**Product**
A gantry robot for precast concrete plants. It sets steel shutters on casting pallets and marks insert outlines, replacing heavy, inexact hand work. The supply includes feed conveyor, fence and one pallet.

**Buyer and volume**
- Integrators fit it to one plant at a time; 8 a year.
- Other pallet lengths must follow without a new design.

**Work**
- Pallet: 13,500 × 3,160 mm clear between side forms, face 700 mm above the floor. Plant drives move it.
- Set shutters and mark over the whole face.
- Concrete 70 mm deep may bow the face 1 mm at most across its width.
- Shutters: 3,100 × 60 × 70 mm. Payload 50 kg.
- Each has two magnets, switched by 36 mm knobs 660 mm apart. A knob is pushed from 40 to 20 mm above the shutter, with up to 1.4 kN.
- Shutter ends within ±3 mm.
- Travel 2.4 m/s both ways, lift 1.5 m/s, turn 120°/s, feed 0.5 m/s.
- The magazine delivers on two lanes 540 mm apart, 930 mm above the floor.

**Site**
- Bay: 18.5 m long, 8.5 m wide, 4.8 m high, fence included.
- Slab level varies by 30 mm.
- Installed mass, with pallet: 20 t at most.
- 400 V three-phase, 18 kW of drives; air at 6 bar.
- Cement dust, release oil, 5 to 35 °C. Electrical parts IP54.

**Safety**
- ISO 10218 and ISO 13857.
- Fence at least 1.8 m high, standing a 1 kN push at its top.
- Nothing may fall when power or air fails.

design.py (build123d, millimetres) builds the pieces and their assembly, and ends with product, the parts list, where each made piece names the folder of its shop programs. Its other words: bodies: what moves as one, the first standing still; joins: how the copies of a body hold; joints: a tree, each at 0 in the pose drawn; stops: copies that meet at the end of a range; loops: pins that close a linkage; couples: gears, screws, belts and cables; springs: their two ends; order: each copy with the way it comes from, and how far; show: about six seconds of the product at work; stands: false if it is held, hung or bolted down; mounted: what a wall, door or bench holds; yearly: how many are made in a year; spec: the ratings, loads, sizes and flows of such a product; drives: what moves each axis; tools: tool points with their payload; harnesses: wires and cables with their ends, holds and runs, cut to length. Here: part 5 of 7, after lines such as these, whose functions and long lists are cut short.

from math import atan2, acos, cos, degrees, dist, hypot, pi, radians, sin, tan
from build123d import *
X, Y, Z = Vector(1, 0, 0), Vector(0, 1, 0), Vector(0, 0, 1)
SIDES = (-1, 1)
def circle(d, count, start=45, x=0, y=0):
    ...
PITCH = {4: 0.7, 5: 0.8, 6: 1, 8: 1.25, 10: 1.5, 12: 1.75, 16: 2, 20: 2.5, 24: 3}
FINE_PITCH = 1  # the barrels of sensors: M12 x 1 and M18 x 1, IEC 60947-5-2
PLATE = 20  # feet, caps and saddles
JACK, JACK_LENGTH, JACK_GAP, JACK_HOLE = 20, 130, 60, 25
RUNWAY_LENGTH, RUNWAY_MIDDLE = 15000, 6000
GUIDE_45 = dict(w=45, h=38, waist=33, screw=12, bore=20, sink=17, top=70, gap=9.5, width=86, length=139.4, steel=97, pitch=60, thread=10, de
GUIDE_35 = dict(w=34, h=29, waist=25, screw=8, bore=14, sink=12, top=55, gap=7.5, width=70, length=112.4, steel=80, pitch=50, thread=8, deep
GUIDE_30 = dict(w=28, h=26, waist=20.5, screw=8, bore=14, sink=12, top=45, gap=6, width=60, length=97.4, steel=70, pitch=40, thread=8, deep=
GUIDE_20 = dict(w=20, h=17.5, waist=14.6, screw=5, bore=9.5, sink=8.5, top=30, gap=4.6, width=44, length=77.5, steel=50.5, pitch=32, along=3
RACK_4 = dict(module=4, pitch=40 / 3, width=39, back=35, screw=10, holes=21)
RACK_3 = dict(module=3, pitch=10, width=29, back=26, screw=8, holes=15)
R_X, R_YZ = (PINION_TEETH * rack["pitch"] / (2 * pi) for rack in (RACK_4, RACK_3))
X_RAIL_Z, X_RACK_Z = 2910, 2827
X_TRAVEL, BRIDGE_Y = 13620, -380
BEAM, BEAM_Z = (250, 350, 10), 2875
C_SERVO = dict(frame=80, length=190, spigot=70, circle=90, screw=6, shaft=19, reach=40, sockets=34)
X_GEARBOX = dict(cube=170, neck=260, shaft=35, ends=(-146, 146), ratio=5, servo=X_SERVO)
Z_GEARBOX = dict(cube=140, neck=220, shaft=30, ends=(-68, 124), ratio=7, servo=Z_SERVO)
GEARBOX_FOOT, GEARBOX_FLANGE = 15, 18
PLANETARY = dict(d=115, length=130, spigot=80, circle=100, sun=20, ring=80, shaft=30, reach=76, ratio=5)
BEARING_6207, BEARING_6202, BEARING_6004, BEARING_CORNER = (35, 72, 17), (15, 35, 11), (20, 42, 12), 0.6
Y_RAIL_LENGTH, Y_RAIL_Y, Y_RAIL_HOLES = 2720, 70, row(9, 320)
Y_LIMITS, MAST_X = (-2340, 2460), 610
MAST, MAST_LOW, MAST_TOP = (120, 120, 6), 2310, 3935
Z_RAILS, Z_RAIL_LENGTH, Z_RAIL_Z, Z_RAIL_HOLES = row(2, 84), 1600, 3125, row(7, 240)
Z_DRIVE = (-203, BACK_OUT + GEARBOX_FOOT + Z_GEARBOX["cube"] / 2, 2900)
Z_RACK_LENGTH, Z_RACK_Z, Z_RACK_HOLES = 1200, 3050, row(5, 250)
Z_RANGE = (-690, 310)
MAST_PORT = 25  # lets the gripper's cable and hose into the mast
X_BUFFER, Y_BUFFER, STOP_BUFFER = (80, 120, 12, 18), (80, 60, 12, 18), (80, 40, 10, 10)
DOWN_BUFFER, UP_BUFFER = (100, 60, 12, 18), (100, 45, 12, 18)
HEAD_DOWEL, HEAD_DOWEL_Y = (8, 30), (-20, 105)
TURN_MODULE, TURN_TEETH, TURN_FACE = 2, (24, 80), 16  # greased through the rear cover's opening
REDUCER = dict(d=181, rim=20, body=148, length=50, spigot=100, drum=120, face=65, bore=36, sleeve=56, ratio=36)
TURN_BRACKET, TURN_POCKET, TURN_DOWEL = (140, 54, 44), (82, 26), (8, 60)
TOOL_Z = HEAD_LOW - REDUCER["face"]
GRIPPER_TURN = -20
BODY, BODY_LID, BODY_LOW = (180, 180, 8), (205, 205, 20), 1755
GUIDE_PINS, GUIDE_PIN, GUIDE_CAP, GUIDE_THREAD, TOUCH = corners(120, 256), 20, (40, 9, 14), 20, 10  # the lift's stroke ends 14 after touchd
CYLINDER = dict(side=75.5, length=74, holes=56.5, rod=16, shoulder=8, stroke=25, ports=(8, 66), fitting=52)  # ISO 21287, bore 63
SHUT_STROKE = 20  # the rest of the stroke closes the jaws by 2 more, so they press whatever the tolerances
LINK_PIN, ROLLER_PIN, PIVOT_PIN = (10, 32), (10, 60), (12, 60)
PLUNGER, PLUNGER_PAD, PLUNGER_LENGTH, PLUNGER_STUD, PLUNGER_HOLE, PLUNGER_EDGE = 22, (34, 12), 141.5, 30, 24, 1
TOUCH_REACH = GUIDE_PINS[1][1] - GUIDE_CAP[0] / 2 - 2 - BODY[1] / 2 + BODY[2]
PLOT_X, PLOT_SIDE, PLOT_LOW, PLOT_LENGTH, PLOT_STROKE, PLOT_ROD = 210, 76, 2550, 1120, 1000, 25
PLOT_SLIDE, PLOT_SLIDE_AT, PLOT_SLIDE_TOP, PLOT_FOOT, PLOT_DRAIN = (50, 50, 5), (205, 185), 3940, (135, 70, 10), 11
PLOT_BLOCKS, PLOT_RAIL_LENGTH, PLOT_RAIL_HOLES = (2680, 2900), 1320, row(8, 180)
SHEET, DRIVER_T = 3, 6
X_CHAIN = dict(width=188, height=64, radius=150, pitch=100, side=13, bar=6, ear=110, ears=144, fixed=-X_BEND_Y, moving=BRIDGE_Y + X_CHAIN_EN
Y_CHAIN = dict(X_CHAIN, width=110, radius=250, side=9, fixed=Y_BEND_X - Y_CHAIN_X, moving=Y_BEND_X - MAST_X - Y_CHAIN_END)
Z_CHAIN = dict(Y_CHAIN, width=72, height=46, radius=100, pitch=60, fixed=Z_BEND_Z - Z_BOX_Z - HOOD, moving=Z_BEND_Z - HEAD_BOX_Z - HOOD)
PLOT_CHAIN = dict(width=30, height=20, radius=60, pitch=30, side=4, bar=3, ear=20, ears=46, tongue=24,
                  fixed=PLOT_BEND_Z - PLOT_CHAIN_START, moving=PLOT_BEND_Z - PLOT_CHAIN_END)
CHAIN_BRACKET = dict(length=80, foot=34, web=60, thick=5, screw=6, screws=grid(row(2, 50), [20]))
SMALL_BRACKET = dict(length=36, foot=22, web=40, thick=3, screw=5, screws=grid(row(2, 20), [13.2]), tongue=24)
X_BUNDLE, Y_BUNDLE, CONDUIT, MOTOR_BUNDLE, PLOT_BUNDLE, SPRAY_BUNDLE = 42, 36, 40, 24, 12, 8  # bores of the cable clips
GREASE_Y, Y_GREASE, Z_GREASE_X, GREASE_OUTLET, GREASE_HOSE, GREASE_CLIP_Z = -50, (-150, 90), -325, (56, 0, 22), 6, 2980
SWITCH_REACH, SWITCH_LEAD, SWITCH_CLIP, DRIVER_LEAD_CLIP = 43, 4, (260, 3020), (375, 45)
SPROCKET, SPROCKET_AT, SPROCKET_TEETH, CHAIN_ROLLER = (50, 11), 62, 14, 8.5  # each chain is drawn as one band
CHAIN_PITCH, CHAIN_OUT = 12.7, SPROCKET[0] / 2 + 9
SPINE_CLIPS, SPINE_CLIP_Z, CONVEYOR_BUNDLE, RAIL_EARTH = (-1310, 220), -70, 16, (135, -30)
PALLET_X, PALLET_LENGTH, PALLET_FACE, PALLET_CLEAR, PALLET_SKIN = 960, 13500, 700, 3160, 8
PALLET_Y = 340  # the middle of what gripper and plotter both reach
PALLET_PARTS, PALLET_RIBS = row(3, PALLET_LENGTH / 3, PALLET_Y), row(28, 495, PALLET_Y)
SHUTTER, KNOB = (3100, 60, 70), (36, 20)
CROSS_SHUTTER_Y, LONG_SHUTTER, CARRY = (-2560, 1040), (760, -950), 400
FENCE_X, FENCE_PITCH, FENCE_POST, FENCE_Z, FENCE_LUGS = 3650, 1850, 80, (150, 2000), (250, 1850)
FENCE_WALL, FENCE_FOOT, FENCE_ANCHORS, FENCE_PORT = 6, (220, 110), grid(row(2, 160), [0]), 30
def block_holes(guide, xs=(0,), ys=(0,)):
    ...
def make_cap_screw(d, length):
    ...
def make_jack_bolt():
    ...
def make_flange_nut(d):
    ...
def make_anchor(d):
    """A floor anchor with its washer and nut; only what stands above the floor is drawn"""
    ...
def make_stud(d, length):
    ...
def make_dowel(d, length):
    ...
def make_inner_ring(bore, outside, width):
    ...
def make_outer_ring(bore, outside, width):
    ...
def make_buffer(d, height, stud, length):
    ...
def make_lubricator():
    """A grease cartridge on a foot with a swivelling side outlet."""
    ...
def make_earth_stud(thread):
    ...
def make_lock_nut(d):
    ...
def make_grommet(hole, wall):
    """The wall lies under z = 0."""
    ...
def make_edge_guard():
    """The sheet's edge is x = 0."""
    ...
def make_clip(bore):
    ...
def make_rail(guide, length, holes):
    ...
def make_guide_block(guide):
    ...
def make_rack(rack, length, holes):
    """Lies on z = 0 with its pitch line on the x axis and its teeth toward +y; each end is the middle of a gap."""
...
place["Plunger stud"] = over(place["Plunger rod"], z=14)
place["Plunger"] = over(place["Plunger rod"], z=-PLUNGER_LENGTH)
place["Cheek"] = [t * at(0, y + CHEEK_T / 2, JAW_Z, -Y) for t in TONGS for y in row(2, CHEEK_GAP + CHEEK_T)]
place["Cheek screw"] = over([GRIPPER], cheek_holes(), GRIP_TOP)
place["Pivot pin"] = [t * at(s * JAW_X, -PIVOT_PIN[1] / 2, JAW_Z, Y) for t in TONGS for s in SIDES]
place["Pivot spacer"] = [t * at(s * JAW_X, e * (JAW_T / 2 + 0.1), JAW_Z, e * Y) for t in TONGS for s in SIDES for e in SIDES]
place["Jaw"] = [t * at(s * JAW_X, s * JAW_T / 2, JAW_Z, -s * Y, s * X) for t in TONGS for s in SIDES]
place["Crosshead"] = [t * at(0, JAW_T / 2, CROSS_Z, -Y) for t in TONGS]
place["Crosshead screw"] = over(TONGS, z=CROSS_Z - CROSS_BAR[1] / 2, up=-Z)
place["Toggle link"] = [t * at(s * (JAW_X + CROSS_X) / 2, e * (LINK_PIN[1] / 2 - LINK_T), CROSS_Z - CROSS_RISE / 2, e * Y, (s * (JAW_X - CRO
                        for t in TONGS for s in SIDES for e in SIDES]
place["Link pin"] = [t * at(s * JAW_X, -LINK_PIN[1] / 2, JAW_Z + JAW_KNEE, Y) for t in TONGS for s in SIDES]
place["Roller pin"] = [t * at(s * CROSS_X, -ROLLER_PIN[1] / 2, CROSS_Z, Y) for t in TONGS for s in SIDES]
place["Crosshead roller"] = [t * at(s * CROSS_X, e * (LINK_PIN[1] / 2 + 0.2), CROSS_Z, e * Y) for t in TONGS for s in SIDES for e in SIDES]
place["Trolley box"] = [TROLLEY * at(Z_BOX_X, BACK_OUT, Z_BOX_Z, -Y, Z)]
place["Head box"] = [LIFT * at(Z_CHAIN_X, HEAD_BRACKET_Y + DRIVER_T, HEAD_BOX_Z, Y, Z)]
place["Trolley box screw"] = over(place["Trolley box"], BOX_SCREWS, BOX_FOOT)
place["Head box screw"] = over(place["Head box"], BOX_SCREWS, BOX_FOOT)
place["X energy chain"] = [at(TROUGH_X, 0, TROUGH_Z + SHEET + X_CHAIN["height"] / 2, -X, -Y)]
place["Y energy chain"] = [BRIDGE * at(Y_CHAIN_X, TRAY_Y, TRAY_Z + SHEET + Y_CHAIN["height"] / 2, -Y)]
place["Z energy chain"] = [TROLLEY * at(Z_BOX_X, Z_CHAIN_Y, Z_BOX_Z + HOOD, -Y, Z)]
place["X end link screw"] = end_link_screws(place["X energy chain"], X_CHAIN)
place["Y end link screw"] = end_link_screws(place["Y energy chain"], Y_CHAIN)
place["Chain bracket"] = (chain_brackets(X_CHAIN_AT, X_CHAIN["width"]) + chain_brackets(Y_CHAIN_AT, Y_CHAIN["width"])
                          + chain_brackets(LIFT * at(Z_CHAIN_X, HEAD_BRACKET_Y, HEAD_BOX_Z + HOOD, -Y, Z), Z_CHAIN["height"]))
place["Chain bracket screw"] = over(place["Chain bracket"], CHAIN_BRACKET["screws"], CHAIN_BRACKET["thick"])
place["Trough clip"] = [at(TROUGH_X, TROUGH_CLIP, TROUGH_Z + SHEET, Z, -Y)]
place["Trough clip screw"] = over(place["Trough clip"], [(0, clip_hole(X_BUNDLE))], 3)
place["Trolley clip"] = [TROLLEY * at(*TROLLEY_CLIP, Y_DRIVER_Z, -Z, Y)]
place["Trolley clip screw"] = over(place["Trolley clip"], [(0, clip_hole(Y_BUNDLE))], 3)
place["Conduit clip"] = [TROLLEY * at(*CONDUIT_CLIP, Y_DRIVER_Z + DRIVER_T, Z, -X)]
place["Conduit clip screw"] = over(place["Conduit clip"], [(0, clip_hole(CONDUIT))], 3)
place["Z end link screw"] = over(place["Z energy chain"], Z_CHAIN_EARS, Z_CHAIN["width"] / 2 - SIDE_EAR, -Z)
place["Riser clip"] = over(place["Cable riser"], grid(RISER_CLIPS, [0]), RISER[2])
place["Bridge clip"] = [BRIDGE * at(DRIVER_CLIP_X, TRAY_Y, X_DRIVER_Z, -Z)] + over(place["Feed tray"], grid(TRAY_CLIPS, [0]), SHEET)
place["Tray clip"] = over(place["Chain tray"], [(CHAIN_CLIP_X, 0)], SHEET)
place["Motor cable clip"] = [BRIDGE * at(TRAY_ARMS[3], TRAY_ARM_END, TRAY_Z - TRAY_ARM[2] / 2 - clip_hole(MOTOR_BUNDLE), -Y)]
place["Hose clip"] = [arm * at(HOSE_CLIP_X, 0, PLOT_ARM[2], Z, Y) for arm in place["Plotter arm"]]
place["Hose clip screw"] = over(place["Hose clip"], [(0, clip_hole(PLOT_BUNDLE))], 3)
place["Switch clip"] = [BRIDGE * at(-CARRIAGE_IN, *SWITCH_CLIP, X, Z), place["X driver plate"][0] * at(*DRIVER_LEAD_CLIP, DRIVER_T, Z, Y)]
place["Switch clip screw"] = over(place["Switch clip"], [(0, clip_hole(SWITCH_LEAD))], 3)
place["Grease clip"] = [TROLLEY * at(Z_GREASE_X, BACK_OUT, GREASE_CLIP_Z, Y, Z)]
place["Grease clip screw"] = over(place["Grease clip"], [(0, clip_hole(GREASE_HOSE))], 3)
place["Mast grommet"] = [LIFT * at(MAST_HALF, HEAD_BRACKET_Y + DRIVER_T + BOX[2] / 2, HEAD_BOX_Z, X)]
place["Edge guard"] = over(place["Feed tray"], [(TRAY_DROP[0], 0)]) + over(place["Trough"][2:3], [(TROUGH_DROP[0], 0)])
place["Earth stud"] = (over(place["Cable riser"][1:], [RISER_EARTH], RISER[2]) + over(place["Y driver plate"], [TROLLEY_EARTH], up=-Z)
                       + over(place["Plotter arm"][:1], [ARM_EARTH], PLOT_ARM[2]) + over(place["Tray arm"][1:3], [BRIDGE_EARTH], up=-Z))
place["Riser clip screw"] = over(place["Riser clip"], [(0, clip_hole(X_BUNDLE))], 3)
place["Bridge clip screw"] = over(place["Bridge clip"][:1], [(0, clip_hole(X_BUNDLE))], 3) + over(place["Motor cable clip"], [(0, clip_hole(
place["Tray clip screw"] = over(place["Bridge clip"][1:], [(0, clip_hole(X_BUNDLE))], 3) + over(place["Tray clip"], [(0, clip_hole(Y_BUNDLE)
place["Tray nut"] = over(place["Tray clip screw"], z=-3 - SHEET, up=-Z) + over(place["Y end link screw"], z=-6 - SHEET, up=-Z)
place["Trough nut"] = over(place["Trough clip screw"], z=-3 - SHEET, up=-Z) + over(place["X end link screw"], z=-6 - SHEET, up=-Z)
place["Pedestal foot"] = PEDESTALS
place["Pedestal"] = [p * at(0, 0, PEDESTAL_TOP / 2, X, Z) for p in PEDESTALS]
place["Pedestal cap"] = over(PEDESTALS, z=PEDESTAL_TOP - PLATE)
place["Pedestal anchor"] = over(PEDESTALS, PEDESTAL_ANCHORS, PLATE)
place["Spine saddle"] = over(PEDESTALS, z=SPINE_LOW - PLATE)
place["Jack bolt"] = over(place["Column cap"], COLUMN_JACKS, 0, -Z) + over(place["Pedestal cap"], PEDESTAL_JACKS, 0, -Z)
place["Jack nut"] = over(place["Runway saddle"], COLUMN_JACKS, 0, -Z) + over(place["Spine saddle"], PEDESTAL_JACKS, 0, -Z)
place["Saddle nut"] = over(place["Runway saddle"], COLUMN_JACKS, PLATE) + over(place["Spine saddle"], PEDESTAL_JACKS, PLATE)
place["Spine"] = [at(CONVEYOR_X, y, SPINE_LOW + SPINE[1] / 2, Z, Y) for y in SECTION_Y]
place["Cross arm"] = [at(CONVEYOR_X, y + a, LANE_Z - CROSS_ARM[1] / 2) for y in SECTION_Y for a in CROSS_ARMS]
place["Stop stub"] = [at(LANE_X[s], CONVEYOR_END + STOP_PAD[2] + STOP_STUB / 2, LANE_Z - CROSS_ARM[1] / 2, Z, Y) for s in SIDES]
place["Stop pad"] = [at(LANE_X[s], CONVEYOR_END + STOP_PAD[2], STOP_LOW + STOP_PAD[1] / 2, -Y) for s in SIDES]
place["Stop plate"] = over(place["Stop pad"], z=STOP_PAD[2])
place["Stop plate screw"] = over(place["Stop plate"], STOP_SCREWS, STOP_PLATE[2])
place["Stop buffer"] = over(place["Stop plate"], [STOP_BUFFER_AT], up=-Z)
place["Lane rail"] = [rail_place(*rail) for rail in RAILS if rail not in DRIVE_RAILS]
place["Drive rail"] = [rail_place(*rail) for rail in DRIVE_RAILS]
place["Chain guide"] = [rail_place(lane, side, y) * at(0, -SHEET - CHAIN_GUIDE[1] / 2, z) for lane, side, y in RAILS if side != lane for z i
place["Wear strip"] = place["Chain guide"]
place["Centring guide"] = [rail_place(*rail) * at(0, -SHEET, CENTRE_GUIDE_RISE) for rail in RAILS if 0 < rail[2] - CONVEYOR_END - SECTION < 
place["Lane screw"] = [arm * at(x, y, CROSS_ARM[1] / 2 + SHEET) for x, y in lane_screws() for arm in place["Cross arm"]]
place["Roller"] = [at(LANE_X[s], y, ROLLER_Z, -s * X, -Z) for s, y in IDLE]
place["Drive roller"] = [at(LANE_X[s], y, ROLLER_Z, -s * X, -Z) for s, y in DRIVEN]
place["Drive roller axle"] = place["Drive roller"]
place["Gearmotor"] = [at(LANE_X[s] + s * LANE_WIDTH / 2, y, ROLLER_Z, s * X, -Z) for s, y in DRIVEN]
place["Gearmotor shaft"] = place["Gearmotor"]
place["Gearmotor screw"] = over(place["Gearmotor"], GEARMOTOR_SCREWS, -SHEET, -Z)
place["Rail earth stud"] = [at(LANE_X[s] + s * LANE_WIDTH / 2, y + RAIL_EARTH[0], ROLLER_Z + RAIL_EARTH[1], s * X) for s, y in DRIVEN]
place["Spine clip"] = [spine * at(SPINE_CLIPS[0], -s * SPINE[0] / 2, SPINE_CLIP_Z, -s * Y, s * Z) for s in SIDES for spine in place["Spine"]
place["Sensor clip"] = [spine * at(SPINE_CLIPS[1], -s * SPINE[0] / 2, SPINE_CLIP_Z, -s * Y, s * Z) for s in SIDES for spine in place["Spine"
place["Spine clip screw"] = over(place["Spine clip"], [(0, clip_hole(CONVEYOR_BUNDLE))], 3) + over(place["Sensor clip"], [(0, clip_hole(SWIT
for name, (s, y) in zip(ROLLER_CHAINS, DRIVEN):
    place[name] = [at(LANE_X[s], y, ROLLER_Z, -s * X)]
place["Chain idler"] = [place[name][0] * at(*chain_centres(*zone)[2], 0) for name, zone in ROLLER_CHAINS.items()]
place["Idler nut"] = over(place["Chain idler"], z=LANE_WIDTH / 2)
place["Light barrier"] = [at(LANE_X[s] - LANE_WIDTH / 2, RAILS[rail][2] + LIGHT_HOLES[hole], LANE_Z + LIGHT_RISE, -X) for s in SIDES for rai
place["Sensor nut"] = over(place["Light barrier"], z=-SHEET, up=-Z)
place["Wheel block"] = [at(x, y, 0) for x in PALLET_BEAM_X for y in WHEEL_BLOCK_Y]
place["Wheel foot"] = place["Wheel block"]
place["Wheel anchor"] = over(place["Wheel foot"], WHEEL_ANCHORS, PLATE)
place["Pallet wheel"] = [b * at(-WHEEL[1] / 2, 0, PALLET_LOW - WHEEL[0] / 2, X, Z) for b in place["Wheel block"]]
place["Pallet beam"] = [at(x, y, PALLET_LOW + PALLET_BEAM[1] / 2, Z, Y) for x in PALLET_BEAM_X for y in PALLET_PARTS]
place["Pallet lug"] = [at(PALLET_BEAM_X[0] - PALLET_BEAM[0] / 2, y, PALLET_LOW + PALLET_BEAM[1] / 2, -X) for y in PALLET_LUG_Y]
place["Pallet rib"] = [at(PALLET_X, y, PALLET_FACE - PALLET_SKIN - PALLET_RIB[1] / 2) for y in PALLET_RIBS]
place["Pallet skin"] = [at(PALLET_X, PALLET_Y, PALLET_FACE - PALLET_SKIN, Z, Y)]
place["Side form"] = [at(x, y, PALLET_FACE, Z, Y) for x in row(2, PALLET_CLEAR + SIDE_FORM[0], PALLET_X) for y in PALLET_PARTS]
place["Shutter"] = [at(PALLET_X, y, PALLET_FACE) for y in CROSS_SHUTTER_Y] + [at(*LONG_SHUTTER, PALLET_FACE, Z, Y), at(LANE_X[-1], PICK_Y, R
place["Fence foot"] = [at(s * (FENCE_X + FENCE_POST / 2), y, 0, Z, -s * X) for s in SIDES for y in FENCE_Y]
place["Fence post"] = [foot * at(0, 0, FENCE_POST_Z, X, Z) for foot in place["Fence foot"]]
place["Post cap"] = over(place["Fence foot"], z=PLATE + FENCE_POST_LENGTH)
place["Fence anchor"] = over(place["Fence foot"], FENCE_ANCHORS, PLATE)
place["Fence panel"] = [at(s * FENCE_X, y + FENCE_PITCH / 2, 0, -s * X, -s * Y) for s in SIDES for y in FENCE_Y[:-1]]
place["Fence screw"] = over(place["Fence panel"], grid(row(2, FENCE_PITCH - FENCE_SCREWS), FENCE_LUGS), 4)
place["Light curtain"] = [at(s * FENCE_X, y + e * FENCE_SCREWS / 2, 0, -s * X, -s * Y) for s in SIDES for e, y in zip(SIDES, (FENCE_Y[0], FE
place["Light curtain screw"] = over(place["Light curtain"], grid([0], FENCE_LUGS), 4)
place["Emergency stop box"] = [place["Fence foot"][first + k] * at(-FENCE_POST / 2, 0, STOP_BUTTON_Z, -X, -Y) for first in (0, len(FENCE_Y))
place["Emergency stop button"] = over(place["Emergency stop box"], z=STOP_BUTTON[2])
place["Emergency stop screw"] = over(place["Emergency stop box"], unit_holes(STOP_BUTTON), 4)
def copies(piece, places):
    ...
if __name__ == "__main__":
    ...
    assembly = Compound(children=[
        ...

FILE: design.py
        *copies(make_z_box_bracket(), place["Z box bracket"]),  # Z box bracket
        *copies(make_cap_screw(8, 25), place["Z bracket screw"]),  # Z bracket screw
        *copies(make_felt_bracket(), place["Felt bracket"]),  # Felt bracket
        *copies(make_cap_screw(8, 35), place["Felt bracket screw"]),  # Felt bracket screw
        *copies(make_lubricator(), place["Lubricator"]),  # Lubricator
        *copies(make_felt_pinion(RACK_4, R_X, GUIDE_45["top"]), place["Large felt pinion"]),  # Large felt pinion
        *copies(make_felt_axle(RACK_4, GUIDE_45["top"]), place["Large felt axle"]),  # Large felt axle
        *copies(make_felt_pinion(RACK_3, R_YZ, GUIDE_35["top"]), place["Small felt pinion"]),  # Small felt pinion
        *copies(make_felt_axle(RACK_3, GUIDE_35["top"]), place["Small felt axle"]),  # Small felt axle
        *copies(make_grease_screw(), place["Grease screw"]),  # Grease screw
        *copies(make_proximity_switch(SWITCH_REACH), place["Limit switch"]),  # Limit switch
        *copies(make_limit_cam(), place["Limit cam"]),  # Limit cam
        *copies(make_mast(), place["Mast"]),  # Mast
        *copies(make_mast_foot(), place["Mast foot"]),  # Mast foot
        *copies(make_mast_rib(), place["Mast rib"]),  # Mast rib
        *copies(make_mast_cap(), place["Mast cap"]),  # Mast cap
        *copies(make_mast_pad(), place["Mast pad"]),  # Mast pad
        *copies(make_z_seat(), place["Z seat"]),  # Z seat
        *copies(make_z_rack_seat(), place["Z rack seat"]),  # Z rack seat
        *copies(make_mast_cam(), place["Mast cam"]),  # Mast cam
        *copies(make_head_box_bracket(), place["Head box bracket"]),  # Head box bracket
        *copies(make_plotter_arm(), place["Plotter arm"]),  # Plotter arm
        *copies(make_rail(GUIDE_30, Z_RAIL_LENGTH, Z_RAIL_HOLES), place["Z rail"]),  # Z rail
        *copies(make_cap_screw(8, 25), place["Z rail screw"]),  # Z rail screw
        *copies(make_rack(RACK_3, Z_RACK_LENGTH, Z_RACK_HOLES), place["Z rack"]),  # Z rack
        *copies(make_cap_screw(8, 30), place["Z rack screw"]),  # Z rack screw
        *copies(make_buffer(*UP_BUFFER), place["Mast buffer"]),  # Mast buffer
        *copies(make_plot_cylinder(), place["Plot cylinder"]),  # Plot cylinder
        *copies(make_plot_rod(), place["Plot rod"]),  # Plot rod
        *copies(make_cap_screw(8, 20), place["Plot screw"]),  # Plot screw
        *copies(make_paint_nozzle(), place["Paint nozzle"]),  # Paint nozzle
        *copies(make_spray_valve(), place["Spray valve"]),  # Spray valve
        *copies(make_cylinder_sensor(), place["Plot switch"]),  # Plot switch
        *copies(make_plot_guide_plate(), place["Plot guide plate"]),  # Plot guide plate
        *copies(make_plot_stay(), place["Plot stay"]),  # Plot stay
        *copies(make_plot_slide(), place["Plot slide"]),  # Plot slide
        *copies(make_plot_foot(), place["Plot foot"]),  # Plot foot
        *copies(make_rail(GUIDE_20, PLOT_RAIL_LENGTH, PLOT_RAIL_HOLES), place["Plot rail"]),  # Plot rail
        *copies(make_cap_screw(5, 16), place["Plot rail screw"]),  # Plot rail screw
        *copies(make_guide_block(GUIDE_20), place["Plot block"]),  # Plot block
        *copies(make_cap_screw(5, 20), place["Plot block screw"]),  # Plot block screw
        *copies(make_tube_plug(PLOT_SLIDE[0], PLOT_SLIDE[2]), place["Slide plug"]),  # Slide plug
        *copies(make_clip(SPRAY_BUNDLE), place["Slide clip"]),  # Slide clip
        *copies(make_cap_screw(6, 8), place["Slide clip screw"]),  # Slide clip screw
        *copies(make_plot_chain_arm(), place["Plot chain arm"]),  # Plot chain arm
        *copies(make_energy_chain(PLOT_CHAIN), place["Plot energy chain"]),  # Plot energy chain
        *copies(make_cap_screw(6, 12), place["Plot end link screw"]),  # Plot end link screw
        *copies(make_chain_bracket(SMALL_BRACKET), place["Plot chain bracket"]),  # Plot chain bracket
        *copies(make_cap_screw(5, 8), place["Plot bracket screw"]),  # Plot bracket screw
        *copies(make_head_top_plate(), place["Head top plate"]),  # Head top plate
        *copies(make_head_bottom_plate(), place["Head bottom plate"]),  # Head bottom plate
        *copies(make_head_side_plate(), place["Head side plate"]),  # Head side plate
        *copies(make_dowel(*HEAD_DOWEL), place["Head dowel"]),  # Head dowel
        *copies(make_cap_screw(10, 45), place["Head bottom screw"]),  # Head bottom screw
        *copies(make_cap_screw(10, 45), place["Head top screw"]),  # Head top screw
        *copies(make_cap_screw(10, 65), place["Mast foot screw"]),  # Mast foot screw
        *copies(make_reducer_case(), place["C reducer case"]),  # C reducer case
        *copies(make_reducer_input(), place["C reducer input"]),  # C reducer input
        *copies(make_reducer_output(), place["C reducer output"]),  # C reducer output
        *copies(make_cap_screw(8, 40), place["Reducer screw"]),  # Reducer screw
        *copies(make_turn_wheel(), place["Turn wheel"]),  # Turn wheel
        *copies(make_cap_screw(6, 25), place["Turn wheel screw"]),  # Turn wheel screw
        *copies(make_turn_pinion(), place["Turn pinion"]),  # Turn pinion
        *copies(make_inner_ring(*BEARING_6202), place["Turn bearing inner ring"]),  # Turn bearing inner ring
        *copies(make_outer_ring(*BEARING_6202), place["Turn bearing outer ring"]),  # Turn bearing outer ring
        *copies(make_turn_bracket(), place["Turn bracket"]),  # Turn bracket
        *copies(make_cap_screw(8, 60), place["Turn bracket screw"]),  # Turn bracket screw
        *copies(make_dowel(*TURN_DOWEL), place["Turn bracket dowel"]),  # Turn bracket dowel
        *copies(make_inner_ring(*BEARING_6004), place["Upper turn bearing inner ring"]),  # Upper turn bearing inner ring
        *copies(make_outer_ring(*BEARING_6004), place["Upper turn bearing outer ring"]),  # Upper turn bearing outer ring
        *copies(make_bellows_coupling(), place["Bellows coupling"]),  # Bellows coupling
        *copies(make_servo_housing(C_SERVO), place["C motor housing"]),  # C motor housing
        *copies(make_servo_stator(C_SERVO), place["C motor stator"]),  # C motor stator
        *copies(make_servo_brake(C_SERVO), place["C motor brake"]),  # C motor brake
        *copies(make_servo_encoder(C_SERVO), place["C motor encoder"]),  # C motor encoder
        *copies(make_servo_rotor(C_SERVO), place["C motor rotor"]),  # C motor rotor
        *copies(make_cap_screw(6, 35), place["C motor screw"]),  # C motor screw
        *copies(make_head_front_cover(), place["Head front cover"]),  # Head front cover
        *copies(make_head_rear_cover(), place["Head rear cover"]),  # Head rear cover
        *copies(make_cap_screw(6, 16), place["Cover screw"]),  # Cover screw
        *copies(make_camera(), place["Camera"]),  # Camera
        *copies(make_sensor_box(), place["Sensor box"]),  # Sensor box
        *copies(make_laser_sensor(), place["Laser sensor"]),  # Laser sensor
        *copies(make_cap_screw(4, 8), place["Camera screw"]),  # Camera screw
        *copies(make_cap_screw(4, 12), place["Sensor screw"]),  # Sensor screw
        *copies(make_tool_flange(), place["Tool flange"]),  # Tool flange
        *copies(make_tool_dowel(), place["Tool dowel"]),  # Tool dowel
        *copies(make_cap_screw(10, 30), place["Tool screw"]),  # Tool screw
        *copies(make_gripper_body(), place["Gripper body"]),  # Gripper body
        *copies(make_gripper_flange(), place["Gripper flange"]),  # Gripper flange
        *copies(make_gripper_cover(), place["Gripper cover"]),  # Gripper cover
        *copies(make_cap_screw(6, 12), place["Gripper cover screw"]),  # Gripper cover screw
        *copies(make_pressure_switch(), place["Pressure switch"]),  # Pressure switch
        *copies(make_cap_screw(4, 12), place["Pressure switch screw"]),  # Pressure switch screw
        *copies(make_proximity_switch(TOUCH_REACH), place["Touchdown switch"]),  # Touchdown switch
        *copies(make_guide_bush(), place["Guide bush"]),  # Guide bush
        *copies(make_cap_screw(5, 16), place["Guide bush screw"]),  # Guide bush screw
        *copies(make_guide_pin(), place["Guide pin"]),  # Guide pin
        *copies(make_guide_cap(), place["Guide cap"]),  # Guide cap
        *copies(make_cap_screw(8, 30), place["Guide cap screw"]),  # Guide cap screw
        *copies(make_stop_sleeve(), place["Stop sleeve"]),  # Stop sleeve
        *copies(make_touchdown_spring(), place["Touchdown spring"]),  # Touchdown spring
        *copies(make_gripper_beam(), place["Gripper beam"]),  # Gripper beam
        *copies(make_valve_terminal(), place["Valve terminal"]),  # Valve terminal
        *copies(make_cap_screw(6, 16), place["Valve screw"]),  # Valve screw
        *copies(make_cylinder(), place["Tongs cylinder"]),  # Tongs cylinder
        *copies(make_cylinder_rod(), place["Tongs rod"]),  # Tongs rod
        *copies(make_cylinder(), place["Plunger cylinder"]),  # Plunger cylinder
        *copies(make_cylinder_rod(), place["Plunger rod"]),  # Plunger rod
        *copies(make_cap_screw(6, 90), place["Cylinder screw"]),  # Cylinder screw
        *copies(make_cylinder_sensor(), place["Cylinder sensor"]),  # Cylinder sensor
        *copies(make_stud(10, PLUNGER_STUD), place["Plunger stud"]),  # Plunger stud
        *copies(make_plunger(), place["Plunger"]),  # Plunger
        *copies(make_cheek(), place["Cheek"]),  # Cheek
        *copies(make_cap_screw(6, 35), place["Cheek screw"]),  # Cheek screw
        *copies(make_dowel(*PIVOT_PIN), place["Pivot pin"]),  # Pivot pin
        *copies(make_pivot_spacer(), place["Pivot spacer"]),  # Pivot spacer
        *copies(make_jaw(), place["Jaw"]),  # Jaw
        *copies(make_crosshead(), place["Crosshead"]),  # Crosshead
        *copies(make_cap_screw(10, 90), place["Crosshead screw"]),  # Crosshead screw
        *copies(make_toggle_link(), place["Toggle link"]),  # Toggle link
        *copies(make_dowel(*LINK_PIN), place["Link pin"]),  # Link pin
        *copies(make_dowel(*ROLLER_PIN), place["Roller pin"]),  # Roller pin
        *copies(make_crosshead_roller(), place["Crosshead roller"]),  # Crosshead roller
        *copies(make_plug_box(), place["Trolley box"]),  # Trolley box
        *copies(make_plug_box(-1), place["Head box"]),  # Head box
        *copies(make_cap_screw(6, 10), place["Trolley box screw"]),  # Trolley box screw
        *copies(make_cap_screw(6, 10), place["Head box screw"]),  # Head box screw
        *copies(make_energy_chain(X_CHAIN), place["X energy chain"]),  # X energy chain
        *copies(make_energy_chain(Y_CHAIN), place["Y energy chain"]),  # Y energy chain
        *copies(make_energy_chain(Z_CHAIN, side_ears=True), place["Z energy chain"]),  # Z energy chain
        *copies(make_cap_screw(6, 20), place["X end link screw"]),  # X end link screw
        *copies(make_cap_screw(6, 20), place["Y end link screw"]),  # Y end link screw
        *copies(make_cap_screw(5, 12), place["Z end link screw"]),  # Z end link screw
        *copies(make_chain_bracket(CHAIN_BRACKET), place["Chain bracket"]),  # Chain bracket
        *copies(make_cap_screw(6, 10), place["Chain bracket screw"]),  # Chain bracket screw
        *copies(make_clip(X_BUNDLE), place["Trough clip"]),  # Trough clip
        *copies(make_cap_screw(6, 16), place["Trough clip screw"]),  # Trough clip screw
        *copies(make_clip(Y_BUNDLE), place["Trolley clip"]),  # Trolley clip
        *copies(make_cap_screw(6, 8), place["Trolley clip screw"]),  # Trolley clip screw
        *copies(make_clip(CONDUIT), place["Conduit clip"]),  # Conduit clip
        *copies(make_cap_screw(6, 8), place["Conduit clip screw"]),  # Conduit clip screw
        *copies(make_clip(X_BUNDLE), place["Riser clip"]),  # Riser clip
        *copies(make_clip(X_BUNDLE), place["Bridge clip"]),  # Bridge clip
        *copies(make_clip(Y_BUNDLE), place["Tray clip"]),  # Tray clip
        *copies(make_clip(MOTOR_BUNDLE), place["Motor cable clip"]),  # Motor cable clip
        *copies(make_clip(PLOT_BUNDLE), place["Hose clip"]),  # Hose clip
        *copies(make_cap_screw(6, 12), place["Hose clip screw"]),  # Hose clip screw
        *copies(make_clip(SWITCH_LEAD), place["Switch clip"]),  # Switch clip
        *copies(make_cap_screw(6, 10), place["Switch clip screw"]),  # Switch clip screw
        *copies(make_clip(GREASE_HOSE), place["Grease clip"]),  # Grease clip
        *copies(make_cap_screw(6, 16), place["Grease clip screw"]),  # Grease clip screw
        *copies(make_grommet(MAST_PORT, MAST[2]), place["Mast grommet"]),  # Mast grommet
        *copies(make_edge_guard(), place["Edge guard"]),  # Edge guard
        *copies(make_earth_stud(DRIVER_T), place["Earth stud"]),  # Earth stud
        *copies(make_cap_screw(6, 12), place["Riser clip screw"]),  # Riser clip screw
        *copies(make_cap_screw(6, 10), place["Bridge clip screw"]),  # Bridge clip screw
        *copies(make_cap_screw(6, 16), place["Tray clip screw"]),  # Tray clip screw
        *copies(make_lock_nut(6), place["Tray nut"]),  # Tray nut
        *copies(make_lock_nut(6), place["Trough nut"]),  # Trough nut
        *copies(make_pedestal_foot(), place["Pedestal foot"]),  # Pedestal foot
        *copies(make_pedestal(), place["Pedestal"]),  # Pedestal
        *copies(make_pedestal_cap(), place["Pedestal cap"]),  # Pedestal cap
        *copies(make_anchor(16), place["Pedestal anchor"]),  # Pedestal anchor
        *copies(make_spine_saddle(), place["Spine saddle"]),  # Spine saddle
        *copies(make_jack_bolt(), place["Jack bolt"]),  # Jack bolt
        *copies(make_flange_nut(JACK), place["Jack nut"]),  # Jack nut
        *copies(make_flange_nut(JACK), place["Saddle nut"]),  # Saddle nut
        *copies(make_spine(), place["Spine"]),  # Spine
        *copies(make_cross_arm(), place["Cross arm"]),  # Cross arm
        *copies(make_stop_stub(), place["Stop stub"]),  # Stop stub
        *copies(make_stop_pad(), place["Stop pad"]),  # Stop pad
        *copies(make_stop_plate(), place["Stop plate"]),  # Stop plate
        *copies(make_cap_screw(8, 20), place["Stop plate screw"]),  # Stop plate screw
        *copies(make_buffer(*STOP_BUFFER), place["Stop buffer"]),  # Stop buffer
        *copies(make_lane_rail(), place["Lane rail"]),  # Lane rail
        *copies(make_drive_rail(), place["Drive rail"]),  # Drive rail
        *copies(make_chain_guide(), place["Chain guide"]),  # Chain guide
        *copies(make_wear_strip(), place["Wear strip"]),  # Wear strip
        *copies(make_centring_guide(), place["Centring guide"]),  # Centring guide
        *copies(make_cap_screw(6, 12), place["Lane screw"]),  # Lane screw
        *copies(make_roller(), place["Roller"]),  # Roller
        *copies(make_drive_roller(), place["Drive roller"]),  # Drive roller
        *copies(make_drive_roller_axle(), place["Drive roller axle"]),  # Drive roller axle
        *copies(make_gearmotor(), place["Gearmotor"]),  # Gearmotor
        *copies(make_gearmotor_shaft(), place["Gearmotor shaft"]),  # Gearmotor shaft

        *copies(make_cap_screw(8, 16), place["Gearmotor screw"]),  # Gearmotor screw
        *copies(make_earth_stud(0), place["Rail earth stud"]),  # Rail earth stud
        *copies(make_clip(CONVEYOR_BUNDLE), place["Spine clip"]),  # Spine clip
        *copies(make_clip(SWITCH_LEAD), place["Sensor clip"]),  # Sensor clip
        *copies(make_cap_screw(6, 10), place["Spine clip screw"]),  # Spine clip screw
        *copies(make_roller_chain(1, 0), place["Short roller chain"]),  # Short roller chain
        *copies(make_roller_chain(1, 1), place["Long roller chain"]),  # Long roller chain
        *copies(make_roller_chain(-1, 0), place["Left short roller chain"]),  # Left short roller chain
        *copies(make_roller_chain(-1, 1), place["Left long roller chain"]),  # Left long roller chain
        *copies(make_chain_idler(), place["Chain idler"]),  # Chain idler
        *copies(make_flange_nut(12), place["Idler nut"]),  # Idler nut
        *copies(make_light_barrier(), place["Light barrier"]),  # Light barrier
        *copies(make_sensor_nut(), place["Sensor nut"]),  # Sensor nut
        *copies(make_wheel_block(), place["Wheel block"]),  # Wheel block
        *copies(make_wheel_foot(), place["Wheel foot"]),  # Wheel foot
        *copies(make_anchor(16), place["Wheel anchor"]),  # Wheel anchor
        *copies(make_pallet_wheel(), place["Pallet wheel"]),  # Pallet wheel
        *copies(make_pallet_beam(), place["Pallet beam"]),  # Pallet beam
        *copies(make_pallet_lug(), place["Pallet lug"]),  # Pallet lug
        *copies(make_pallet_rib(), place["Pallet rib"]),  # Pallet rib
        *copies(make_pallet_skin(), place["Pallet skin"]),  # Pallet skin
        *copies(make_side_form(), place["Side form"]),  # Side form
        *copies(make_shutter(), place["Shutter"]),  # Shutter
        *copies(make_fence_foot(), place["Fence foot"]),  # Fence foot
        *copies(make_fence_post(), place["Fence post"]),  # Fence post
        *copies(make_tube_plug(FENCE_POST, FENCE_WALL), place["Post cap"]),  # Post cap
        *copies(make_anchor(16), place["Fence anchor"]),  # Fence anchor
        *copies(make_fence_panel(), place["Fence panel"]),  # Fence panel
        *copies(make_cap_screw(6, 12), place["Fence screw"]),  # Fence screw
        *copies(make_light_curtain(), place["Light curtain"]),  # Light curtain
        *copies(make_cap_screw(6, 12), place["Light curtain screw"]),  # Light curtain screw
        *copies(make_stop_box(), place["Emergency stop box"]),  # Emergency stop box
        *copies(make_stop_button(), place["Emergency stop button"]),  # Emergency stop button
        *copies(make_cap_screw(4, 12), place["Emergency stop screw"]),  # Emergency stop screw
    ])


# ---------------------------------------------------------------- materials, bought units and names

STEEL, GALVANISED, GEAR_STEEL = "mild steel S235", "galvanised steel DX51D", "alloy steel 42CrMo4"
ALUMINIUM, COVER, STRONG_STEEL = "aluminium 6061-T6", "aluminium 5052-H32", "structural steel S355"
BLUE, PALLET_BLUE, YELLOW, FENCE_YELLOW = "#1f33a0 paint", "#2a4ca8 paint", "#e8a80c paint", "#e0b820 paint"
BLACK, GREY, SCREED = "#1c1c1e paint", "#55585c paint", "#cfcbc0 paint"
GUIDES = {45: "profile rail and carriage 45, standard, 77.6 kN", 35: "profile rail and carriage 35, standard, 49.5 kN", 30: "profile rail and carriage 30, standard, 38.7 kN",
          20: "profile rail and carriage 20, standard, 17.8 kN"}
RACK_SETS = {m: f"hardened rack and pinion set, module {m}, 20 teeth, with felt greasing pinion" for m in (3, 4)}
MOTORS = {"X": "AC servo motor 400 V 7.5 kW, 24 N m, 3000 rpm, 32 N m brake, absolute encoder, PTC thermal protector",
          "Y": "AC servo motor 400 V 3 kW, 7.5 N m, 4000 rpm, 12 N m brake, absolute encoder, PTC thermal protector",
          "Z": "AC servo motor 400 V 5 kW, 15 N m, 3200 rpm, 32 N m brake, absolute encoder, PTC thermal protector",
          "C": "AC servo motor 400 V 1 kW, 3.2 N m, 3000 rpm, 4 N m brake, absolute encoder, PTC thermal protector"}
GEARBOXES = {"X": "right-angle servo gearbox 170, 5:1, with clamp hub and two output ends, 400 N m", "Y": "planetary gearbox 115, 5:1, with clamp hub, 195 N m",
             "Z": "right-angle servo gearbox 140, 7:1, with clamp hub, 250 N m", "C": "hollow cycloidal reducer 181, 36:1, 265 N m, with main bearings for 980 N m"}
SHORT_CYLINDER = "compact air cylinder 63 x 25, inside thread M10, with push-in fittings and a 24 V position sensor"
LINE_SHAFT = "line shaft with two disc-pack couplings and split clamp hubs 35, 300 N m, balanced, cut to length"
PLOT_CYLINDER = "ISO air cylinder 63 x 1000, non-rotating rod, with push-in fittings, a check valve and two 24 V end switches"
SPRAY_MARKER = "paint spray marker with a 0.8 l pressure pot, a solenoid valve and a nozzle that reaches 90 mm below it, 24 V 3 W"
GEARMOTOR = "three-phase induction worm gear motor 400 V 0.37 kW, 160 rpm, 17 N m, with encoder and thermal protector"
DRIVE_ROLLER_UNIT = "conveyor drive roller 60 x 174 with guide rings, sprocket head and half axle"
WHEEL_BLOCK_UNIT = "pallet wheel block 200, 5 t"
STOP_STATION = "emergency stop station 68 x 68 with lugs, 40 mm head, 2 NC, M12 socket at the back"


def made(folder, material, finish, **more):
    return {"folder": folder, "material": material, "finish": finish, **more}


def bought(name, material, finish, grams, threads=()):
    return {"bought": name, "material": material, "finish": finish, "grams": grams, **({"threads": threads} if threads else {})}


def tapped(points, d, start, end, male=False, plane=Plane.XY):
    return [{"male": male, "d": d, "pitch": PITCH[d], "from": list(plane.from_local_coords((x, y, start))), "to": list(plane.from_local_coords((x, y, end)))} for x, y in points]


def locked(entry):
    return dict(entry, secured="medium thread lock")


def cap_screw(size):
    return locked({"bought": f"ISO4762 {size}"})


def dowel(size):
    return {"bought": f"ISO2338 {size[0]}x{size[1]}"}


def hard_pin(size, grams):
    return bought(f"hardened dowel pin {size[0]} m6 x {size[1]}, steel, ISO 8734", "hardened steel, 60 HRC", "ground steel", grams)


def flange_nut(d, grams):
    return locked(bought(f"serrated flange nut DIN 6923 M{d}, class 8", "steel", "zinc steel", grams, tapped([(0, 0)], d, 0, d)))


def anchor(d, grams):
    return bought(f"floor anchor M{d} with washer and nut", "steel", "zinc steel", grams, tapped([(0, 0)], d, 0, -PLATE, True))


def motor_threads(servo, top):
    return tapped(circle(servo["circle"], 4), servo["screw"], top, top - GEARBOX_FLANGE)


def guide_block(size, guide, grams):
    return bought(GUIDES[size], "bearing steel", "ground steel", grams, tapped(block_holes(guide), guide["thread"], guide["top"], guide["top"] - guide["deep"]))


def buffer(size, grams):
    return bought(f"polyurethane buffer {size[0]} x {size[1]} on a steel plate, stud M{size[2]}", "steel", "black plastic", grams, tapped([(0, 0)], size[2], 0, -size[3], True))


def clip(bore):
    return bought(f"P-clip {bore} mm, band 20 wide, rubber-lined steel, M6", "steel", "zinc steel", 12 + bore)


def roller_chain(lane, zone):
    centres = chain_centres(lane, zone)
    pitches = SPROCKET_TEETH + 2 * round(sum(map(dist, centres, centres[1:] + centres[:1])) / (2 * CHAIN_PITCH))
    return bought(f"roller chain 08B-1, {pitches} pitches", "steel", "blackened steel", round(5.75 * pitches))


def fine_thread(d, start, end, male):
    return [{"male": male, "d": d, "pitch": FINE_PITCH, "from": [0, 0, start], "to": [0, 0, end]}]


def proximity_switch(reach):
    return locked(bought("inductive proximity switch M12 x 1, flush, 24 V, range 4 mm", "brass", "nickel", 40, fine_thread(12, 0, 3 - reach, True)))


PLUG_BOX = bought("plug box 160 x 120 x 80 with three-module sockets (power, screened signals, air) and safe fieldbus inputs, 500 V 16 A, IP65", "aluminium", "#9a9da0 paint", 1900)


def every(*names):
    """All copies of these pieces."""
    return [f"{name}-{k + 1}" for name in names for k in range(len(place[name]))]


def share(name, k, parts=2):
    """The k-th of equal shares of a piece's copies: one side, one column, one pair of tongs."""
    size = len(place[name]) // parts
    return every(name)[k * size:(k + 1) * size]


def where(copy):
    name, _, number = copy.rpartition("-")
    return place[name][int(number) - 1]


def nearest(copy, *names):
    return min(every(*names), key=lambda other: (where(other).position - where(copy).position).length)


def spot(frame, x=0, y=0, z=0):
    return [round(v, 3) for v in (frame * Location((x, y, z))).position]


def way(frame, direction=Z):
    return [round(v, 6) for v in (frame * Location(direction)).position - frame.position]


# ---------------------------------------------------------------- bodies and joints

def motor(axis):
    return every(*(f"{axis} motor {part}" for part in ("housing", "stator", "brake", "encoder")))


def moving_end(k):
    return share("Chain bracket", k, 3) + share("Chain bracket screw", k, 3)


def joint(name, kind, on, moves, frame, axis=Z, **more):
    return {"name": name, "type": kind, "on": on, "moves": moves, "at": spot(frame), "axis": way(frame, axis), **more}


def spindle(name, on, frame, axis=Z):
    return joint(name, "hinge", on, name, frame, axis)


BRIDGE_WELDMENT = ("Bridge beam", "Carriage plate", "Floating carriage plate", "Bridge gusset", "Gearbox pad", "Y top seat", "Y lower seat", "Tray arm",
                   "Driver post", "Driver arm", "X driver plate")
MAST_WELDMENT = ("Mast", "Z seat", "Z rack seat", "Mast foot", "Mast rib", "Mast cap", "Head box bracket", "Plotter arm", "Plot stay")
bodies = {
    "frame": every("Column foot"),
    "bridge": every(*BRIDGE_WELDMENT, "X block", "X block screw", "Y buffer", "Pinion housing", "Pinion bearing outer ring", "Outer spacer", "Bearing cover",
                    "Cartridge screw", "X gearbox housing", "X gearbox screw", "X motor screw", "Y rail", "Y rail screw", "Y rack", "Y rack screw", "Feed tray",
                    "Chain tray", "Tray screw", "Coupling plate", "Coupling plate screw", "Plug coupler", "Air coupler", "Coupler screw",
                    "X shim", "Float bush", "Float sleeve", "Float screw",
                    "Y energy chain", "Y end link screw", "Bridge clip", "Tray clip", "Motor cable clip", "Bridge clip screw", "Large felt axle",
                    "Switch clip", "Switch clip screw", "Tray clip screw", "Tray nut") + every("Buffer striker")[2:] + every("Striker screw")[4:]
    + motor("X") + share("Lubricator", 0) + share("Limit cam", 1) + share("Grease screw", 0) + ["Limit switch-1", "Earth stud-4", "Earth stud-5", "Edge guard-1"] + moving_end(0),
    "line shaft": every("X gearbox output", "X pinion", "Pinion key", "Pinion bearing inner ring", "Inner spacer", "Hub spacer", "Hub cap",
                        "Left line shaft", "Right line shaft", "Coupling screw"),
    "trolley": every("Trolley back plate", "Y block", "Trolley top plate", "Trolley bottom plate", "Y block screw", "Back plate screw", "Y gearbox housing",
                     "Y gearbox screw", "Y motor screw", "Z block", "Z block screw", "Z gearbox housing", "Z gearbox screw", "Z motor screw", "Lift stop",
                     "Lift stop screw", "Trolley buffer", "Post foot", "Trolley post", "Y driver plate", "Post screw", "Z box bracket", "Z bracket screw",
                     "Trolley box", "Trolley box screw", "Z energy chain", "Z end link screw", "Felt bracket", "Felt bracket screw", "Small felt axle",
                     "Grease clip", "Grease clip screw", "Y shim", "Y shim screw", "Lift stop dowel", "Trolley clip", "Trolley clip screw",
                     "Conduit clip", "Conduit clip screw")
    + every("Buffer striker")[:2] + every("Striker screw")[:4]
    + motor("Y") + motor("Z") + share("Lubricator", 1) + share("Grease screw", 1) + ["Limit switch-2", "Limit switch-3", "Earth stud-2"] + moving_end(1),
    "mast": every(*MAST_WELDMENT, "Z rail", "Z rail screw", "Z rack", "Z rack screw", "Mast buffer", "Plot cylinder", "Plot screw", "Head top plate",
                  "Head bottom plate", "Head side plate", "Head bottom screw", "Head top screw", "Mast foot screw", "C reducer case", "Reducer screw",
                  "Turn bearing outer ring", "C motor screw", "Head front cover", "Head rear cover", "Cover screw", "Camera", "Sensor box", "Laser sensor",
                  "Sensor screw", "Head box", "Head box screw", "Hose clip", "Hose clip screw", "Mast cam", "Camera screw", "Mast grommet", "Mast pad", "Head dowel",
                  "Turn bracket", "Turn bracket screw", "Turn bracket dowel", "Upper turn bearing outer ring", "Plot switch", "Plot guide plate", "Plot block",
                  "Plot block screw", "Plot chain arm", "Plot energy chain", "Plot end link screw") + motor("C") + ["Earth stud-3"] + moving_end(2),
    "plotter": every("Plot rod", "Paint nozzle", "Spray valve", "Plot slide", "Plot foot", "Plot rail", "Plot rail screw", "Slide plug", "Slide clip", "Slide clip screw",
                     "Plot chain bracket", "Plot bracket screw"),
    "gripper": every("Tool flange", "C reducer output", "Tool dowel", "Tool screw", "Gripper body", "Gripper flange", "Pressure switch", "Pressure switch screw",
                     "Touchdown switch", "Guide bush", "Guide bush screw", "Gripper cover", "Gripper cover screw"),
    "gripper beam": every("Gripper beam", "Guide pin", "Stop sleeve", "Touchdown spring", "Valve terminal", "Valve screw", "Tongs cylinder", "Plunger cylinder",
                          "Cylinder screw", "Cheek", "Cheek screw", "Pivot pin", "Pivot spacer", "Guide cap", "Guide cap screw", "Cylinder sensor"),
    **{f"{axis} rotor": every(f"{axis} motor rotor", f"{axis} gearbox input") for axis in "XYZ"},
    **{f"{axis} pinion": every(f"{axis} gearbox output", f"{axis} pinion") for axis in "YZ"},
    "turn wheel": every("C reducer input", "Turn wheel", "Turn wheel screw"),
    "C rotor": every("C motor rotor", "Bellows coupling", "Turn pinion", "Turn bearing inner ring", "Upper turn bearing inner ring"),
    "shutter": ["Shutter-3"],
}
joints = [
    joint("X travel", "slide", "frame", "bridge", BRIDGE * at(0, 0, X_RAIL_Z), Y, range=[s * X_TRAVEL / 2 - BRIDGE_Y for s in SIDES]),
    joint("Y travel", "slide", "bridge", "trolley", TROLLEY * at(0, Y_RAIL_Y, BEAM_Z), X, range=[x - MAST_X for x in Y_LIMITS]),
    joint("Z lift", "slide", "trolley", "mast", LIFT * at(0, 0, Z_DRIVE[2]), range=Z_RANGE),
    joint("C turn", "hinge", "mast", "gripper", LIFT * at(0, 0, TOOL_Z), range=[s * 180 - GRIPPER_TURN for s in SIDES]),
    joint("touchdown", "slide", "gripper", "gripper beam", GRIPPER * at(0, 0, BODY_LOW), range=[0, TOUCH]),
    # The controller lowers the plotter only while the gripper points along the pallet, and turns only while the upper plot switch is made.
    joint("plot", "slide", "mast", "plotter", where("Plot rod-1"), -Z, range=[0, PLOT_STROKE], after={"C turn": -GRIPPER_TURN}),
    joint("shutter", "turn-slide", "frame", "shutter", where("Shutter-3"), loose=True, range=[0, CARRY], after={"shutter.slide": CARRY}),
    spindle("line shaft", "bridge", X_GEARBOX_AT, X), spindle("X rotor", "bridge", SERVO_AT["X"]),
    spindle("Y pinion", "trolley", Y_GEARBOX_AT), spindle("Y rotor", "trolley", SERVO_AT["Y"]),
    spindle("Z pinion", "trolley", Z_GEARBOX_AT, X), spindle("Z rotor", "trolley", SERVO_AT["Z"]),
    spindle("turn wheel", "mast", REDUCER_AT), spindle("C rotor", "mast", SERVO_AT["C"]),
]
couples = [
    {"follows": "line shaft", "drive": "X travel", "ratio": degrees(1 / R_X), "between": ["X pinion-1", "X rack-3"], "unit": True},
    {"follows": "Y pinion", "drive": "Y travel", "ratio": degrees(1 / R_YZ), "between": ["Y pinion-1", "Y rack-2"], "unit": True},
    {"follows": "Z pinion", "drive": "Z lift", "ratio": degrees(1 / R_YZ), "between": ["Z pinion-1", "Z rack-1"], "unit": True},
    {"follows": "X rotor", "drive": "line shaft", "ratio": X_GEARBOX["ratio"], "between": ["X gearbox input-1", "X gearbox output-1"], "unit": True},
    {"follows": "Y rotor", "drive": "Y pinion", "ratio": PLANETARY["ratio"], "between": ["Y gearbox input-1", "Y gearbox output-1"], "unit": True},
    {"follows": "Z rotor", "drive": "Z pinion", "ratio": Z_GEARBOX["ratio"], "between": ["Z gearbox input-1", "Z gearbox output-1"], "unit": True},
    {"follows": "turn wheel", "drive": "C turn", "ratio": REDUCER["ratio"], "between": ["C reducer input-1", "C reducer output-1"], "unit": True},
    {"follows": "C rotor", "drive": "turn wheel", "ratio": -TURN_TEETH[1] / TURN_TEETH[0], "between": ["Turn pinion-1", "Turn wheel-1"]},
]
drives = [
    {"joint": "X travel", "by": ["X motor stator-1", "X motor rotor-1"], "rated": 2650, "peak": 5650, "speed": 2400, "brake": True},
    {"joint": "Y travel", "by": ["Y motor stator-1", "Y motor rotor-1"], "rated": 1120, "peak": 2830, "speed": 2400, "brake": True},
    {"joint": "Z lift", "by": ["Z motor stator-1", "Z motor rotor-1"], "rated": 3100, "peak": 5340, "speed": 1500, "brake": True},
    {"joint": "C turn", "by": ["C motor stator-1", "C motor rotor-1"], "rated": 265, "peak": 450, "speed": 120, "brake": True},
    {"joint": "plot", "by": ["Plot cylinder-1", "Plot rod-1"], "rated": 1400, "peak": 1570, "speed": 300},  # 400 l/min, which the long hose passes
]
for name, felt, on, axis, like, rack in (("left felt", "Large felt pinion-1", "bridge", X, 0, "X rack-3"), ("right felt", "Large felt pinion-2", "bridge", X, 0, "X rack-8"),
                                         ("Y felt", "Small felt pinion-1", "trolley", Z, 1, "Y rack-2"), ("Z felt", "Small felt pinion-2", "trolley", X, 2, "Z rack-1")):
    bodies[name] = [felt]
    joints.append(spindle(name, on, Location(where(felt).position), axis))
    couples.append(dict(couples[like], follows=name, between=[felt, rack]))
loops = []
for k in range(len(TONGS)):
    tongs, plunger = f"tongs {k + 1}", f"plunger {k + 1}"
    bodies[tongs] = [f"{name}-{k + 1}" for name in ("Tongs rod", "Crosshead", "Crosshead screw")]
    bodies[plunger] = [f"{name}-{k + 1}" for name in ("Plunger rod", "Plunger stud", "Plunger")]
    joints += [joint(tongs, "slide", "gripper beam", tongs, place["Tongs cylinder"][k], -Z, range=[-SHUT_STROKE, CYLINDER["stroke"] - SHUT_STROKE]),
               joint(plunger, "slide", "gripper beam", plunger, place["Plunger cylinder"][k], -Z, range=[0, CYLINDER["stroke"]])]
    drives += [{"joint": name, "by": [f"{kind} cylinder-{k + 1}", f"{kind} rod-{k + 1}"], "rated": 1600, "peak": 1870, "speed": 100}
               for name, kind in ((tongs, "Tongs"), (plunger, "Plunger"))]
    for n in (2 * k, 2 * k + 1):
        jaw, link = f"jaw {n + 1}", f"link {n + 1}"
        inner, knee = f"Roller pin-{n + 1}", f"Link pin-{n + 1}"
        bodies[jaw], bodies[link] = [f"Jaw-{n + 1}"], [*share("Toggle link", n, 4), inner, knee, *share("Crosshead roller", n, 4)]
        joints += [spindle(jaw, "gripper beam", place["Pivot pin"][n] * at(0, 0, PIVOT_PIN[1] / 2)), spindle(link, tongs, where(inner) * at(0, 0, LINK_PIN[1] / 2))]
        loops.append({"between": [link, jaw], "at": spot(where(knee), z=LINK_PIN[1] / 2), "axis": way(where(knee))})
for k in range(len(DRIVEN)):
    lane = f"conveyor {k + 1}"
    bodies[lane] = [f"Gearmotor shaft-{k + 1}", f"Drive roller-{k + 1}"]
    joints.append(spindle(lane, "frame", place["Drive roller"][k]))
    drives.append({"joint": lane, "by": [f"Gearmotor-{k + 1}", f"Gearmotor shaft-{k + 1}"], "rated": 17, "peak": 30, "speed": 960})


# ---------------------------------------------------------------- joins; MAG welds, MIG on aluminium, drawn arc for studs

def joined(kind, *pairs):
    """Each copy of the first piece with the nearest copy of the second."""
    return [[copy, nearest(copy, other), kind] for name, other in pairs for copy in every(name)]


def runway_part(copy):
    return nearest(copy, "Runway middle" if abs(where(copy).position.Y) <= RUNWAY_MIDDLE / 2 else "Runway end")


joins = joined(
    "weld", ("Column flange", "Column web"), ("Column flange", "Column foot"), ("Column flange", "Column cap"), ("Column web", "Column foot"),
    ("Column web", "Column cap"), ("Runway end", "Runway middle"), ("Runway end plate", "Runway end"), ("Runway end rib", "Runway end plate"),
    ("Runway saddle", "Runway end"),
    *((name, "Bridge beam") for name in BRIDGE_WELDMENT[1:8]), ("Driver post", "Carriage plate"),
    ("Driver arm", "Driver post"), ("X driver plate", "Driver arm"), ("Post foot", "Trolley post"), ("Y driver plate", "Trolley post"),
    *((name, "Mast") for name in MAST_WELDMENT[1:]), ("Mast rib", "Mast foot"), ("Tool flange", "Gripper body"), ("Gripper flange", "Gripper body"),
    ("Pedestal foot", "Pedestal"), ("Pedestal cap", "Pedestal"), ("Spine saddle", "Spine"), ("Cross arm", "Spine"), ("Stop stub", "Cross arm"),
    ("Stop pad", "Stop stub"), ("Pallet beam", "Pallet skin"), ("Pallet rib", "Pallet skin"), ("Side form", "Pallet skin"), ("Mast cam", "Z seat"),
    ("Wheel block", "Wheel foot"), ("Fence post", "Fence foot"), ("Chain guide", "Lane rail"), ("Rail earth stud", "Drive rail"),
    ("Mast pad", "Mast cap"), ("Plot guide plate", "Plotter arm"), ("Plot guide plate", "Plot stay"), ("Plot chain arm", "Mast"), ("Plot foot", "Plot slide"),
    ("Pallet lug", "Pallet beam"))
joins += [["Bridge gusset-1", "Carriage plate-1", "weld"], ["Bridge gusset-2", "Floating carriage plate-1", "weld"]]
joins += [[copy, nearest(copy, "Lane rail", "Drive rail"), "weld"] for copy in every("Centring guide")]
joins += [[copy, runway_part(copy), "weld"] for copy in every("X seat", "Trough arm") + share("Limit cam", 0) + ["Cable riser-1"]]
joins += [[copy, "Bridge beam-1", "weld"] for copy in share("Limit cam", 1)]
joins += [["Cable riser-2", "Column flange-5", "weld"], ["Spine-1", "Spine-2", "weld"], ["Spine-2", "Spine-3", "weld"]]
joins += [[a, b, "weld"] for k in range(2) for a, b in zip(share("Pallet beam", k), share("Pallet beam", k)[1:])]
joins += [[rib, beam, "weld"] for rib in every("Pallet rib") for beam in every("Pallet beam")
          if abs((where(rib).position - where(beam).position).Y) < PALLET_LENGTH / len(PALLET_PARTS) / 2]
joins += [[half, shaft, "clamp"] for k, side in enumerate(("Left", "Right")) for cap, shaft in zip(share("Hub cap", k), (f"X pinion-{k + 1}", "X gearbox output-1"))
          for half in (cap, f"{side} line shaft-1")]
# The Y and Z pinions are warmed and shrunk on over their keys
joins += joined("press", ("Pinion bearing inner ring", "X pinion"), ("Y pinion", "Y gearbox output"), ("Z pinion", "Z gearbox output"),
                ("Turn bearing inner ring", "Turn pinion"), ("Turn bearing outer ring", "Head bottom plate"), ("Tool dowel", "Tool flange"),
                ("Guide pin", "Gripper beam"), ("Stop sleeve", "Guide pin"), ("Post cap", "Fence post"), ("Slide plug", "Plot slide"), ("Float bush", "Floating carriage plate"),
                ("Lift stop dowel", "Lift stop"), ("Head dowel", "Head side plate"), ("Turn bracket dowel", "Head bottom plate"),
                ("Upper turn bearing inner ring", "Turn pinion"), ("Upper turn bearing outer ring", "Turn bracket"))
joins += [[pin, cheek, "press"] for k in range(2) for pin in share("Pivot pin", k) for cheek in share("Cheek", k)]
joins += [[pin, link, "press"] for k in range(4) for pin in (f"Roller pin-{k + 1}", f"Link pin-{k + 1}") for link in share("Toggle link", k, 4)]
joins += joined("clamp", *((f"{axis} gearbox input", f"{axis} motor rotor") for axis in "XYZ"), ("Bellows coupling", "C motor rotor"), ("Bellows coupling", "Turn pinion"),
                ("Wear strip", "Chain guide"))
joins += [["Edge guard-1", "Feed tray-1", "clamp"], ["Edge guard-2", "Trough-3", "clamp"]]
joins += [[nearest(wheel, "Pallet beam"), wheel, "rests"] for wheel in every("Pallet wheel") if abs(where(wheel).position.Y - PALLET_Y) < PALLET_LENGTH / 2]
joins += [[shutter, "Pallet skin-1", "magnet"] for shutter in every("Shutter")[:2]]
joins += [["Shutter-4", roller, "rests"] for roller in share("Roller", 0) if abs(where(roller).position.Y - PICK_Y) < SHUTTER[0] / 2]


# ---------------------------------------------------------------- order of assembly

def put(copies, side, travel):
    return [{"put": list(copies), "from": [round(v, 6) for v in side], "travel": travel}]


def fit(copies, travel=60):
    """Copies that go straight onto their seats, each from its own +z; one step for each direction."""
    steps = {}
    for copy in copies:
        steps.setdefault(tuple(way(where(copy))), []).append(copy)
    return [step for side, same in steps.items() for step in put(same, side, travel)]


def led(copies, *moves):
    """Copies that come in by several straight moves, listed from their seats outward."""
    return [{"put": list(copies), "path": [[round(v, 3) for v in move] for move in moves]}]


def from_the_side(copies, frames, rise, reach):
    """Screws or nuts in a recess: each is brought in along its frame's y, from its own side, and then along its axis."""
    steps = []
    for s in SIDES:
        side = Vector(way(frames[0], s * Y))
        outward = [c for c in copies if min((where(c).position - f.position for f in frames), key=abs).dot(side) > 0]
        steps += led(outward, rise * Z, reach * side)
    return steps


def singly(copies, travel=60):
    return [step for copy in copies for step in fit([copy], travel)]


def aside(name, steps, side, travel):
    """A group that is built aside and then put in."""
    return [{"group": name, "steps": steps}] + put(["@" + name], side, travel)


def fit_motor(axis):
    return fit(motor(axis) + every(f"{axis} motor rotor"), 80) + fit(every(f"{axis} motor screw"))


def column_steps(k):
    foot, web, flanges, cap = (share(f"Column {part}", k, 8) for part in ("foot", "web", "flange", "cap"))
    return aside(f"column {k + 1}", fit(web) + fit(flanges) + put(foot, -Z, 60) + fit(cap) + fit(["Cable riser-2"] if k == 2 else []), Z, 100)


def runway_steps(k):
    steps = fit(share("Runway middle", k)) + singly(share("Runway end", k), 400) + put(share("Runway saddle", k), -Z, 60) + singly(share("X seat", k))
    steps += [step for part in ("plate", "rib") for e, copy in zip(SIDES, share(f"Runway end {part}", k)) for step in put([copy], e * Y, 60)]
    if k == 0:
        steps += put(every("Trough arm") + ["Cable riser-1"], -X, 60) + put(share("Limit cam", 0), X, 100)
    return aside(f"runway {k + 1}", steps, Z, 200)


def guide_steps(rail, block, push=None, travel=100):
    """Each rail comes with the blocks that stand on it; these are pushed along while the screws go in."""
    steps = [step for copy in every(rail) for step in fit([copy] + [b for b in every(block) if nearest(b, rail) == copy], travel)]
    return steps + [dict(step, aside={b: list(push) for b in every(block)}) if push else step for step in fit(every(rail + " screw"))]


def cartridge_steps(k):
    inward = -SIDES[k] * X
    inner, outer = share("Pinion bearing inner ring", k), share("Pinion bearing outer ring", k)
    steps = fit(share("Pinion housing", k)) + put([inner[0], outer[0]], inward, 80) + put(share("Outer spacer", k), inward, 80) + fit(share("X pinion", k), 150)
    steps += put(share("Inner spacer", k), inward, 120) + put([inner[1], outer[1]], inward, 100) + put(share("Bearing cover", k), inward, 80)
    return aside(f"pinion cartridge {k + 1}", steps + put(share("Hub spacer", k), inward, 100) + put(share("Pinion key", k), Z, 80), inward, 200)


def trough_steps(trough):
    bars, screws = ([copy for copy in every(name) if nearest(copy, "Trough") == trough] for name in ("Glide bar", "Glide bar screw"))
    return aside(f"glide {trough}", fit([trough]) + fit(bars, 120) + fit(screws), Z, 200) if bars else fit([trough], 200)


def moving_end_steps(k):
    return fit(share("Chain bracket", k, 3)) + fit(share("Chain bracket screw", k, 3), 20)
